**Hand-over note: bare frame for a micro FPV racing drone**

The customer makes parts for drone racing and sells through hobby dealers. Pilots want a small quadcopter on 2 inch propellers for tight courses, and fit their own equipment. They need the bare frame as a kit, 3,000 a year. Dealers will stock spares, and pilots repair at the track with one hex key.

**What it must take**
- Four motors, each with four M2 screws on a 9 mm circle. The shaft end and its clip, 4 mm across, stick out under the foot.
- Propellers 50.8 mm across, turning between 10 and 20 mm above the motor's mounting face.
- Flight electronics on a 20 x 20 mm hole square, for M3 or for M2 in shoulder washers. Boards are 27 mm square and stack 15 mm high. Pilots must reach them without taking the camera out of its mounting.
- A camera 19 mm wide and high, with an M2 thread in each side. Its body reaches 5 mm ahead of these threads and 6 mm behind. With a 14 mm lens it must tilt from level to at least 20 degrees up.
- A small video transmitter near the camera, with aerials leaving at the rear.
- A battery strapped underneath.

**Limits**
- No more than 100 mm between opposite motor axes.
- No more than 60 mm high and 18 g, fastenings included.
- Blades at least 2 mm from every part of the frame.

**Loads**
- The aircraft weighs up to 120 g ready to fly. Each motor pulls 1.2 N.
- It hits gates and floors. Allow for a 50 g stop, about 60 N, on one motor mount, or on the camera's guard from above, the front or the side.
- Motor vibration must not loosen the fastenings.

The designer's answer:

## What the crash and the blades demand

Thrust is small. A 120 g aircraft stopped at 50 g gives 0.12 × 50 × 9.81 = 59 N, so 60 N on one motor mount sizes the arms, against 1.2 N in flight. The same 60 N on the camera guard sizes the upper structure.

The blades set the layout. They sweep the space from 10 to 20 mm above the arms, which the upper part of the electronics also needs. The 18 g limit leaves little for joints.

## Keeping the camera out of the propeller discs

| Choice | Option | At the brief's limits | Result |
|---|---|---|---|
| Camera | Ahead of the boards, same level | The mount's sides reach 24.5 mm forward at 11.5 mm from the middle. Clearing the blades by 2 mm takes over 102 mm between opposite motors | Over 100 mm |
| | Above the boards, on a deck | Cage stands over the blades | Chosen |
| Arms | Four bolted arms, two more M2 screws each | Adds 8 × 0.31 = 2.5 g to 16.4 g, before any overlap | Over 18 g |
| | One-piece X base | No arm joints | Chosen |
| Uprights | On the diagonals, outside the boards | Board corner at 19.1 mm from the centre, blades from 21.1 mm, too near for a 3.5 mm upright | Struck by blades |
| | Between the arms | 3 mm clear of the boards' edges | Chosen |

Opposite motors stand 2 × (19.1 + 25.4 + 2) = 93 mm apart, which keeps the blades 2 mm from the square corners of a board. At 88 mm those corners would reach 0.5 mm into the blade sweep. The nearest frame parts to the blades are the heads of the low cage screws, about 4.5 mm away. Neighbouring discs are 65.8 − 50.8 = 15 mm apart.

The uprights are 20 mm long. The cage's side plates reach 2.7 mm below the deck, which leaves 17.3 mm for the 15 mm stack. Uprights of 15 mm would leave 12.3 mm.

## Arms that take 60 N at 2 mm thick

Each arm tapers and is 7.8 mm wide where it leaves the body, 28.4 mm from the motor's axis. Bending there is 60 × 28.4 / (7.8 × 2² / 6) = 330 MPa. I estimate a local peak of 460 MPa, still to be tested.

- **Glass-filled nylon**, at about 200 MPa, breaks.
- **Aluminium** would bring the plates to about 16.6 g instead of 9.5 g, and the frame to about 23.5 g, over the limit.
- **Carbon-epoxy** carries 580 MPa along an arm.

At 1.5 mm the peak rises by (2/1.5)² to about 820 MPa, which fails. At 3 mm the base gains 2.7 g and the frame passes 18 g. So the base is 2 mm.

The arms run at 45 degrees to the weave. The core is therefore laid 45/-45/0/90 from each face, which puts the 45 degree plies right under the skins, where bending is highest. A plain 0/90 sheet must not be substituted.

## A cage that clamps itself

Two identical side plates stand on the deck, joined by three cross bars. The deck's side arms pass through closed slots in the plates and on to their uprights. The two low bars lie on the deck, so it is held between the slot floors and the bars. The third bar ties the plates together at the top front, where I take the blow on the guard to act.

Slots need 0.1 mm of play, which would rattle. The shoulders of the deck and the aerial plate are therefore 20.1 mm wide, while the bars are 19.9 to 20 mm long. The cage screws spring the side plates onto the shoulders before the bars seat. I estimate 130 N on the deck and 45 N on the aerial plate.

For a side blow at the top bar, one side upright sees 60 × 25 / 36.6 = 41 N. At the deck's shoulder that gives 41 × 8 / (6.1 × 1.5² / 6) = 143 MPa, against 600 MPa along the weave.

The camera sits between plates 20 mm apart, with the pilot's own 0.5 mm washer each side, and screw friction holds its angle. The top bar lies 13.8 mm from the pivot, 64.7 degrees above level. A 14 mm lens needs 8.75 mm to the bar's centre, or 39.3 degrees, so it tilts up 25 degrees.

## Pieces and how they are made

| Piece | Count | Material | Process |
|---|---|---|---|
| Base plate, 2 mm | 1 | 3K twill carbon-epoxy laminate | Drilled and routed |
| Deck, 1.5 mm | 1 | Same | Same |
| Side plate, 1.5 mm | 2 | Same | Same |
| Aerial plate, 1.5 mm | 1 | Same | Same |
| Standoff M2 x 20, 3.5 mm across | 7 | Aluminium 6061-T6, red anodised | Bought |
| Socket cap screw ISO 4762 M2 x 6 | 14 | Blackened steel | Bought |

At 15,000 plates a year, routing needs no dedicated tooling, and each plate takes one set-up with diamond-coated cutters. A laser would scorch the resin. Routing asks for rounded inside corners: windows have at least 1 mm radius, and slots and tongues get 0.8 mm drilled reliefs where a square corner must seat.

One standoff serves as upright and as cross bar, and one screw fits every joint. Dealers stock two small parts, and a 1.5 mm key fits every screw of the frame.

## Wires, battery and aerials

Motor wires run along the arms. Camera and transmitter leads drop through the deck's two windows. Aerials leave through the upright aerial plate at the rear. Carbon conducts, so edges must be deburred where wires pass. A 7 mm battery strap fits through opposite windows in the base.

## Assembly and track repair

1. Screw the four uprights to the base from below.
2. Push the deck and the aerial plate into one side plate.
3. Add the three cross bars and their screws, then the second side plate and its screws.
4. Lower the cage onto the uprights and drive four screws from above.

Every screw gets removable threadlocker and 0.15 N m. Taking out the four deck screws lifts the deck, cage and camera off together and opens the stack.

## Check against the brief

The model lacks the battery pad.

| Target | Verdict |
|---|---|
| Motor mounting | Met: four 2.2 mm holes on 9 mm, 4.2 mm shaft relief |
| Opposite motors within 100 mm | Met: 93 mm |
| Height within 60 mm | Met: 52.4 mm, standing on the base screw heads; the battery pad may reach 60 − 52.4 = 7.6 mm below them |
| Mass within 18 g | Open until the battery pad's mass is known: 15.95 g design figure; the pieces add up to 16.4 g, which leaves 1.6 g for the pad |
| Blades 2 mm clear of the frame | Met: about 4.5 mm |
| Electronics | Mounting and height met. Square board corners met: 21.1 − 19.1 = 2 mm from the blades |
| Camera fit and 20 degrees of tilt | Met: level to 25 degrees up |
| Transmitter and rear aerials | Aerial exits met; transmitter fit to be tested, with 8.8 mm behind a level camera |
| Battery underneath | Missed, and strap hold to be tested. The battery lies on 2 mm high screw heads, which a floor hit can drive into a cell and start a fire. Before release, the kit needs a firm pad, thicker than these heads and those of the pilot's stack screws, 3 mm for M3 cap screws, and cut out round them all and at the strap's windows; its material, its fixing to the base and its mass have to be worked out |
| 1.2 N thrust | Met: 7 MPa at the arm's root |
| 60 N on a motor mount | To be tested: 460 MPa estimated, 580 available |
| 60 N on the guard | To be tested in all three directions |
| Vibration | To be tested with threadlocker |
| One key for the frame | Size met: 1.5 mm. To be tested: a round standoff can turn with its threadlocked screw, and has no flats to hold it by |
| Stack reached with camera in place | Open: a 14 mm lens reaching more than 11 mm ahead of the camera's body when level, or about 9.7 mm at 25 degrees up, blocks the key over the front deck screw. The customer has yet to name the longest lens; one beyond this needs that screw further forward |
| 3,000 a year | Met: routed plates and stock hardware |

Weak spots: the arm depends on the right layup, a broken arm costs the whole base, and the clamping force on the deck varies with bar length.

design.py (build123d, millimetres) builds the pieces and their assembly, and ends with product, the parts list, where each made piece names the folder of its shop programs. Its other words: bodies: what moves as one, the first standing still; order: each copy with the way it comes from, and how far; carries: the load of its use; yearly: how many are made in a year; spec: the ratings, loads, sizes and flows of such a product.

FILE: design.py
"""The bare carbon frame of a 2 inch FPV racing quadcopter, as the kit is sold."""

from math import cos, radians, sqrt

from build123d import *


# Sheet
# Every plate is released in carbon, 1.55 g/cm3. In bending at least 600 MPa and 45 GPa along the weave, 580 and 35 along an arm.
# The arms run at 45 degrees to the weave, so the core's 45 degree plies lie right under the twill faces
CARBON = "3K twill carbon-epoxy laminate, core 45/-45/0/90 from each face"
STAND_IN = "phenolic laminate"
BASE_T = 2
PLATE_T = 1.5  # deck, side plates and aerial plate
SLOT_PLAY = 0.1  # a slot over its tongue, both ways; opened further for a sheet that gauges thick
RELIEF_D = 0.8  # drilled relief in the inside corners of slots and tongues
RELIEF_OFFSET = 0.25  # from each edge of the corner to its centre
# The shoulders of deck and aerial plate are wider than the cross bars are long, so the cage's six screws
# spring the side plates onto them before the bars seat: 130 N on the deck and 45 N on the aerial plate.
PINCH = 0.05  # at each side plate

# Screws: ISO 4762 M2
THREAD_D, THREAD_PITCH = 2, 0.4
SCREW_L = 6
HEAD_D, HEAD_H, HEAD_EDGE = 3.8, 2, 0.3
KEY_AF, KEY_DEPTH = 1.5, 1.1
SCREW_HOLE = 2.2  # ISO 273 fine

# Standoff: the stock round M2 female spacer, anodised red, serves as upright and as cross bar
STANDOFF_MATERIAL = "aluminium 6061-T6"
STANDOFF_D = 3.5
STANDOFF_L = 20
STANDOFF_UNDER = 0.1  # ordered up to this much short and never long, which keeps the pinch
STANDOFF_EDGE = 0.15
TAP_DRILL = THREAD_D - THREAD_PITCH  # drilled through
THREAD_DEPTH = 6  # at each end
THREAD_LEAD = 0.15
UPRIGHT_R = 18.3  # the uprights stand in a diamond, between the arms
EAR_D = 4.8  # base and deck round each upright

# Base plate
WHEELBASE = 93  # keeps the blades 2 mm from the square corners of a 27 mm board
BODY_W = 30
ARM_ROOT_W, ARM_TIP_W = 9, 6  # the taper, at the frame's centre and at the motor's axis
ARM_FLARE_R = 30
ARM_ROOT_R = 2
EAR_ROOT_R = 2
MOTOR_PCD = 9  # 11xx motor foot: 4 x M2 on a 9 mm circle
SHAFT_HOLE = 4.2  # clears the motor's shaft and clip
PAD_W, PAD_LOBE_D, PAD_HOLLOW_R = 8, 4, 2.5
STACK_PITCH, STACK_HOLE = 20, 3.2  # 20 x 20 mm flight controller stack: M3 (ISO 273 fine), or M2 in shoulder washers
VENT_APEX, VENT_BASE, VENT_R = 3.5, 9, 1  # right-angled windows, measured from the centre

# Deck
DECK_SHOULDER_Y = 8
# A shoulder bears only on its land beside the tongue, which leaves the side plate room to spring before the low bars
DECK_LAND_Y, DECK_BACK_OFF = 5, 0.3
DECK_WAIST, DECK_WAIST_R = (4, 14.5), 15
DECK_CORNER_R = 1
SIDE_EAR_ARC, END_EAR_ARC = 81, 70  # degrees from an ear's tip to its flank
TONGUE_W, TONGUE_END = 6.4, 13  # the side arms pass through the side plates, then taper to their ears
DECK_BAR_W = 5.2
DECK_WINDOW_W, DECK_WINDOW_APEX, DECK_WINDOW_R = 10.5, 13.5, 1

# Side plate: (y, height over the deck's top, corner radius)
KEEL_H = -4.2  # the plate reaches under the deck and closes its slot
SIDE_OUTLINE = [(-6, KEEL_H, 6), (8, KEEL_H, 6), (20, 10, 5), (14, 18.5, 10), (2, 23.7, 35), (-12, 29.3, 6.5), (-15.5, 12, 25), (-12, 0, 4)]
FRONT_WINDOW = [(-10.5, 6, 2), (-5.5, 6.5, 2), (-6.5, 13.5, 10), (-2, 20.5, 1.2), (-10, 20.5, 4), (-12, 12.5, 15)]
REAR_WINDOW = [(-3.5, 2, 1.5), (4, 3, 6), (13, 14, 2), (2.5, 19, 3), (1.7, 10, 12)]
# The deck lies between the floors of the slots and the two low cross bars, which take a blow on the cage
DECK_SLOT_H = (SLOT_PLAY - PLATE_T) / 2
LOW_BAR_Y = 9.5
LOW_BARS = [(y, STANDOFF_D / 2) for y in (-LOW_BAR_Y, LOW_BAR_Y)]
TOP_BAR = (-7, 24.2)
CROSS_BARS = [*LOW_BARS, TOP_BAR]
# M2 side screws of a 19 mm micro camera with a 0.5 washer each side. Its body may reach 5.5 ahead of them and 6.5 behind.
# Between the front bars a 12 mm lens tilts from 13 degrees down to 30 up, a 14 mm lens from 7 down to 25 up.
CAMERA_PIVOT = (-1.1, 11.7)

# Aerial plate
AERIAL_Y, AERIAL_H = 14.5, 9.7  # its middle, in the side plate
AERIAL_W = 6.4
TENON_W, TENON_LEAD = 3.6, 0.3
AERIAL_SLOT, AERIAL_SLOT_R = (8, 4), 1
AERIAL_HOLE, AERIAL_HOLE_PITCH = 2, 15

# Loads
EQUIPMENT_N = 1  # motors, stack, camera and battery of a 120 g aircraft
THRUST_N = 1.2  # one 1106 motor with a 2 inch propeller
CRASH_N = 60  # that aircraft striking with one arm or with its cage at 50 g: 460 MPa at an arm's root, 0.8 of the carbon's strength

# Levels and places
BASE_Z = HEAD_H  # the frame stands on the heads of its base screws
UPRIGHT_Z = BASE_Z + BASE_T
DECK_Z = UPRIGHT_Z + STANDOFF_L
DECK_TOP = DECK_Z + PLATE_T
CAGE_IN = STANDOFF_L / 2
CAGE_OUT = CAGE_IN + PLATE_T
SHOULDER_X = CAGE_IN + PINCH
UPRIGHTS = [(UPRIGHT_R, 0), (0, UPRIGHT_R), (-UPRIGHT_R, 0), (0, -UPRIGHT_R)]
MOTOR_XY = WHEELBASE / 2 * cos(radians(45))
ON_FLOOR = (Align.CENTER, Align.CENTER, Align.MIN)


def corners_at(sketch, points):
    """The sketch's vertices that lie nearest to the points."""
    return [sketch.vertices().sort_by_distance((x, y, 0))[0] for x, y in points]


def all_quadrants(x, y):
    return [(x, y), (-x, y), (-x, -y), (x, -y)]


def rounded_polygon(corners):
    """A polygon through (x, y, radius), each corner rounded with its own radius."""
    with BuildSketch(mode=Mode.PRIVATE) as shape:
        Polygon(*[corner[:2] for corner in corners], align=None)
        for x, y, radius in corners:
            fillet(corners_at(shape, [(x, y)]), radius)
    return shape.sketch


def slot_sketch(tongue_w):
    """A slot along x for a tongue of the thin sheet, with play and relieved corners."""
    length, width = tongue_w + SLOT_PLAY, PLATE_T + SLOT_PLAY
    with BuildSketch(mode=Mode.PRIVATE) as slot:
        Rectangle(length, width)
        with Locations(*all_quadrants(length / 2 - RELIEF_OFFSET, width / 2 - RELIEF_OFFSET)):
            Circle(RELIEF_D / 2)
    return slot.sketch


def arm_sketch():
    """One arm along x, flaring into its four-lobed motor pad."""
    motor = WHEELBASE / 2
    lobe = MOTOR_PCD / 2 * cos(radians(45))
    with BuildSketch(mode=Mode.PRIVATE) as arm:
        Polygon((0, -ARM_ROOT_W / 2), (motor, -ARM_TIP_W / 2), (motor, ARM_TIP_W / 2), (0, ARM_ROOT_W / 2), align=None)
        with Locations((motor, 0)):
            Rectangle(PAD_W, PAD_W)
            with PolarLocations(MOTOR_PCD / 2, 4, start_angle=45):
                Circle(PAD_LOBE_D / 2)
        gap = lobe - sqrt((PAD_LOBE_D / 2) ** 2 - (PAD_W / 2 - lobe) ** 2)
        hollows = [(motor + x, y) for x, y in all_quadrants(gap, PAD_W / 2)]
        hollows += [(motor + PAD_W / 2, gap), (motor + PAD_W / 2, -gap)]
        fillet(corners_at(arm, hollows), PAD_HOLLOW_R)
        fillet(corners_at(arm, [(motor - lobe - PAD_LOBE_D / 2, y) for y in (lobe, -lobe)]), ARM_FLARE_R)
    return arm.sketch


def make_base_plate():
    arm = arm_sketch()
    vent_half = VENT_BASE - VENT_APEX
    vent = rounded_polygon([(VENT_APEX, 0, VENT_R), (VENT_BASE, -vent_half, VENT_R), (VENT_BASE, vent_half, VENT_R)])
    edge = BODY_W / 2
    with BuildPart() as plate:
        with BuildSketch() as outline:
            Rectangle(BODY_W, BODY_W)
            for angle in (0, 90):
                SlotCenterToCenter(2 * UPRIGHT_R, EAR_D, rotation=angle)
            with PolarLocations(0, 4, start_angle=45):
                add(arm)
            for along, radius in ((EAR_D / 2, EAR_ROOT_R), (edge - ARM_ROOT_W / sqrt(2), ARM_ROOT_R)):
                fillet(corners_at(outline, all_quadrants(edge, along) + all_quadrants(along, edge)), radius)
            with PolarLocations(0, 4):
                add(vent, mode=Mode.SUBTRACT)
        extrude(amount=BASE_T)
        with PolarLocations(WHEELBASE / 2, 4, start_angle=45):
            Hole(SHAFT_HOLE / 2)
            with PolarLocations(MOTOR_PCD / 2, 4, start_angle=45):
                Hole(SCREW_HOLE / 2)
        with GridLocations(STACK_PITCH, STACK_PITCH, 2, 2):
            Hole(STACK_HOLE / 2)
        with Locations(*UPRIGHTS):
            Hole(SCREW_HOLE / 2)
    return plate.part


def make_deck():
    bar = DECK_BAR_W / 2
    land, shoulder = (SHOULDER_X, DECK_LAND_Y), (SHOULDER_X - DECK_BACK_OFF, DECK_SHOULDER_Y)
    window = rounded_polygon([(x, y, DECK_WINDOW_R) for x, y in ((-DECK_WINDOW_W / 2, bar), (DECK_WINDOW_W / 2, bar), (0, DECK_WINDOW_APEX))])
    with BuildPart() as deck:
        with BuildSketch() as outline:
            with BuildLine():
                side_ear = CenterArc((UPRIGHT_R, 0), EAR_D / 2, 0, SIDE_EAR_ARC)
                end_ear = CenterArc((0, UPRIGHT_R), EAR_D / 2, 90 - END_EAR_ARC, END_EAR_ARC)
                Polyline(side_ear @ 1, (TONGUE_END, TONGUE_W / 2), (SHOULDER_X, TONGUE_W / 2), land, shoulder, DECK_WAIST, end_ear @ 0)
                mirror(about=Plane.YZ)
                mirror(about=Plane.XZ)
            make_face()
            fillet(corners_at(outline, all_quadrants(*DECK_WAIST)), DECK_WAIST_R)
            fillet(corners_at(outline, all_quadrants(*shoulder)), DECK_CORNER_R)
            with Locations(*all_quadrants(SHOULDER_X + RELIEF_OFFSET, TONGUE_W / 2 + RELIEF_OFFSET)):
                Circle(RELIEF_D / 2, mode=Mode.SUBTRACT)
            with PolarLocations(0, 2):
                add(window, mode=Mode.SUBTRACT)
        extrude(amount=PLATE_T)
        with Locations(*UPRIGHTS):
            Hole(SCREW_HOLE / 2)
    return deck.part


def make_side_plate():
    outline = rounded_polygon(SIDE_OUTLINE)
    windows = [rounded_polygon(FRONT_WINDOW), rounded_polygon(REAR_WINDOW)]
    deck_slot, mortise = slot_sketch(TONGUE_W), slot_sketch(TENON_W)
    with BuildPart() as plate:
        with BuildSketch():
            add(outline)
            add(windows, mode=Mode.SUBTRACT)
            with Locations((0, DECK_SLOT_H)):
                add(deck_slot, mode=Mode.SUBTRACT)
            with Locations((AERIAL_Y, AERIAL_H)):
                add(mortise, rotation=90, mode=Mode.SUBTRACT)
        extrude(amount=PLATE_T)
        with Locations(*CROSS_BARS, CAMERA_PIVOT):
            Hole(SCREW_HOLE / 2)
    return plate.part


def make_aerial_plate():
    with BuildPart() as plate:
        with BuildSketch() as outline:
            Rectangle(2 * SHOULDER_X, AERIAL_W)
            Rectangle(2 * CAGE_OUT, TENON_W)
            chamfer(corners_at(outline, all_quadrants(CAGE_OUT, TENON_W / 2)), TENON_LEAD)
            with Locations(*all_quadrants(SHOULDER_X + RELIEF_OFFSET, TENON_W / 2 + RELIEF_OFFSET)):
                Circle(RELIEF_D / 2, mode=Mode.SUBTRACT)
            RectangleRounded(*AERIAL_SLOT, AERIAL_SLOT_R, mode=Mode.SUBTRACT)
        extrude(amount=PLATE_T)
        with GridLocations(AERIAL_HOLE_PITCH, 0, 2, 1):
            Hole(AERIAL_HOLE / 2)
    return plate.part


def make_standoff():
    with BuildPart() as standoff:
        Cylinder(STANDOFF_D / 2, STANDOFF_L, align=ON_FLOOR)
        chamfer(standoff.edges().filter_by(GeomType.CIRCLE), STANDOFF_EDGE)
        Hole(TAP_DRILL / 2)
        with Locations(*standoff.faces().filter_by(Plane.XY)):
            CounterSinkHole(THREAD_D / 2, THREAD_D / 2 + THREAD_LEAD, THREAD_DEPTH, 90)
    return standoff.part


def make_screw():
    with BuildPart() as screw:
        Cylinder(HEAD_D / 2, HEAD_H, align=ON_FLOOR)
        fillet(screw.edges().sort_by(Axis.Z)[-1], HEAD_EDGE)
        with BuildSketch():
            Circle(THREAD_D / 2)
        extrude(amount=-SCREW_L)
        chamfer(screw.edges().sort_by(Axis.Z)[0], THREAD_PITCH / 2)
        with BuildSketch(Plane.XY.offset(HEAD_H)):
            RegularPolygon(KEY_AF / 2, 6, major_radius=False)
        extrude(amount=-KEY_DEPTH, mode=Mode.SUBTRACT)
    return screw.part


if __name__ == "__main__":
    side_plate, standoff, screw = make_side_plate(), make_standoff(), make_screw()
    assembly = Compound(children=[
        Location((0, 0, BASE_Z)) * make_base_plate(),  # Base plate-1
        Location((0, 0, DECK_Z)) * make_deck(),  # Deck-1
        *[Location(Plane.YZ.offset(x)) * Location((0, DECK_TOP, 0)) * side_plate for x in (-CAGE_OUT, CAGE_IN)],  # Side plate
        Location((0, AERIAL_Y + PLATE_T / 2, DECK_TOP + AERIAL_H), (90, 0, 0)) * make_aerial_plate(),  # Aerial plate-1
        *[Location((x, y, UPRIGHT_Z)) * standoff for x, y in UPRIGHTS],  # Standoff
        *[Location((-CAGE_IN, y, DECK_TOP + h), (0, 90, 0)) * standoff for y, h in CROSS_BARS],  # Standoff
        *[Location((x, y, BASE_Z), (180, 0, 0)) * screw for x, y in UPRIGHTS],  # Screw
        *[Location((x, y, DECK_TOP)) * screw for x, y in UPRIGHTS],  # Screw
        *[Location((-CAGE_OUT, y, DECK_TOP + h), (0, -90, 0)) * screw for y, h in CROSS_BARS],  # Screw
        *[Location((CAGE_OUT, y, DECK_TOP + h), (0, 90, 0)) * screw for y, h in CROSS_BARS],  # Screw
    ])


def copies(name, first, last):
    return [f"{name}-{k}" for k in range(first, last + 1)]


SHEET = {"material": STAND_IN, "released_in": CARBON, "finish": "#262626 plastic"}
product = {
    "name": "Micro FPV racing drone frame",
    "yearly": 3000,
    "pieces": {
        "Base plate": {"folder": "base_plate", **SHEET},
        "Deck": {"folder": "deck", **SHEET},
        "Side plate": {"folder": "side_plate", **SHEET},
        "Aerial plate": {"folder": "aerial_plate", **SHEET},
        "Standoff": {
            "bought": f"round standoff M{THREAD_D} x {STANDOFF_L}, {STANDOFF_D} across, female both ends, length +0/-{STANDOFF_UNDER}",
            "material": STANDOFF_MATERIAL,
            "finish": "#c8142d anodised aluminium",
            "threads": [
                {"male": False, "d": THREAD_D, "pitch": THREAD_PITCH, "from": [0, 0, mouth], "to": [0, 0, end]}
                for mouth, end in ((0, THREAD_DEPTH), (STANDOFF_L, STANDOFF_L - THREAD_DEPTH))
            ],
        },
        "Screw": {"bought": f"ISO4762 M{THREAD_D}x{SCREW_L}", "finish": "blackened steel"},
    },
    "bodies": {"frame": ["Base plate-1"]},
    "order": [
        {"put": ["Base plate-1"]},
        {"put": copies("Standoff", 1, 4), "from": [0, 0, 1], "travel": 10},
        {"put": copies("Screw", 1, 4), "from": [0, 0, -1], "travel": 10},
        {"group": "cage", "steps": [
            {"put": ["Side plate-1"]},
            {"put": ["Deck-1", "Aerial plate-1"], "from": [1, 0, 0], "travel": 15},
            {"put": copies("Standoff", 5, 7), "from": [1, 0, 0], "travel": 35},
            {"put": copies("Screw", 9, 11), "from": [-1, 0, 0], "travel": 10},
            {"put": ["Side plate-2"], "from": [1, 0, 0], "travel": 15},
            {"put": copies("Screw", 12, 14), "from": [1, 0, 0], "travel": 10},
        ]},
        {"put": ["@cage"], "from": [0, 0, 1], "travel": 15},
        {"put": copies("Screw", 5, 8), "from": [0, 0, 1], "travel": 35},
    ],
    # The kit has no moving joint and no electric part: the buyer adds motors, stack, camera and battery.
    "carries": [{"on": ["Base plate-1"], "newtons": EQUIPMENT_N}],
    "spec": {
        "grams": 15.95,
        "size": [79, 79, None],
        "mates": [["Base plate-1", f"holes {STACK_PITCH}"], ["Base plate-1", f"PCD {MOTOR_PCD}"]],
        "loads": [
            {"on": "Base plate-1", "newtons": THRUST_N, "way": [0, 0, 1], "at": [MOTOR_XY, MOTOR_XY, UPRIGHT_Z]},
            {"on": "Base plate-1", "newtons": CRASH_N, "way": [0, 0, 1], "at": [MOTOR_XY, -MOTOR_XY, BASE_Z]},
            *[{"on": "Standoff-7", "newtons": CRASH_N, "way": way} for way in ([0, 0, -1], [0, 1, 0], [1, 0, 0])],
        ],
    },
}
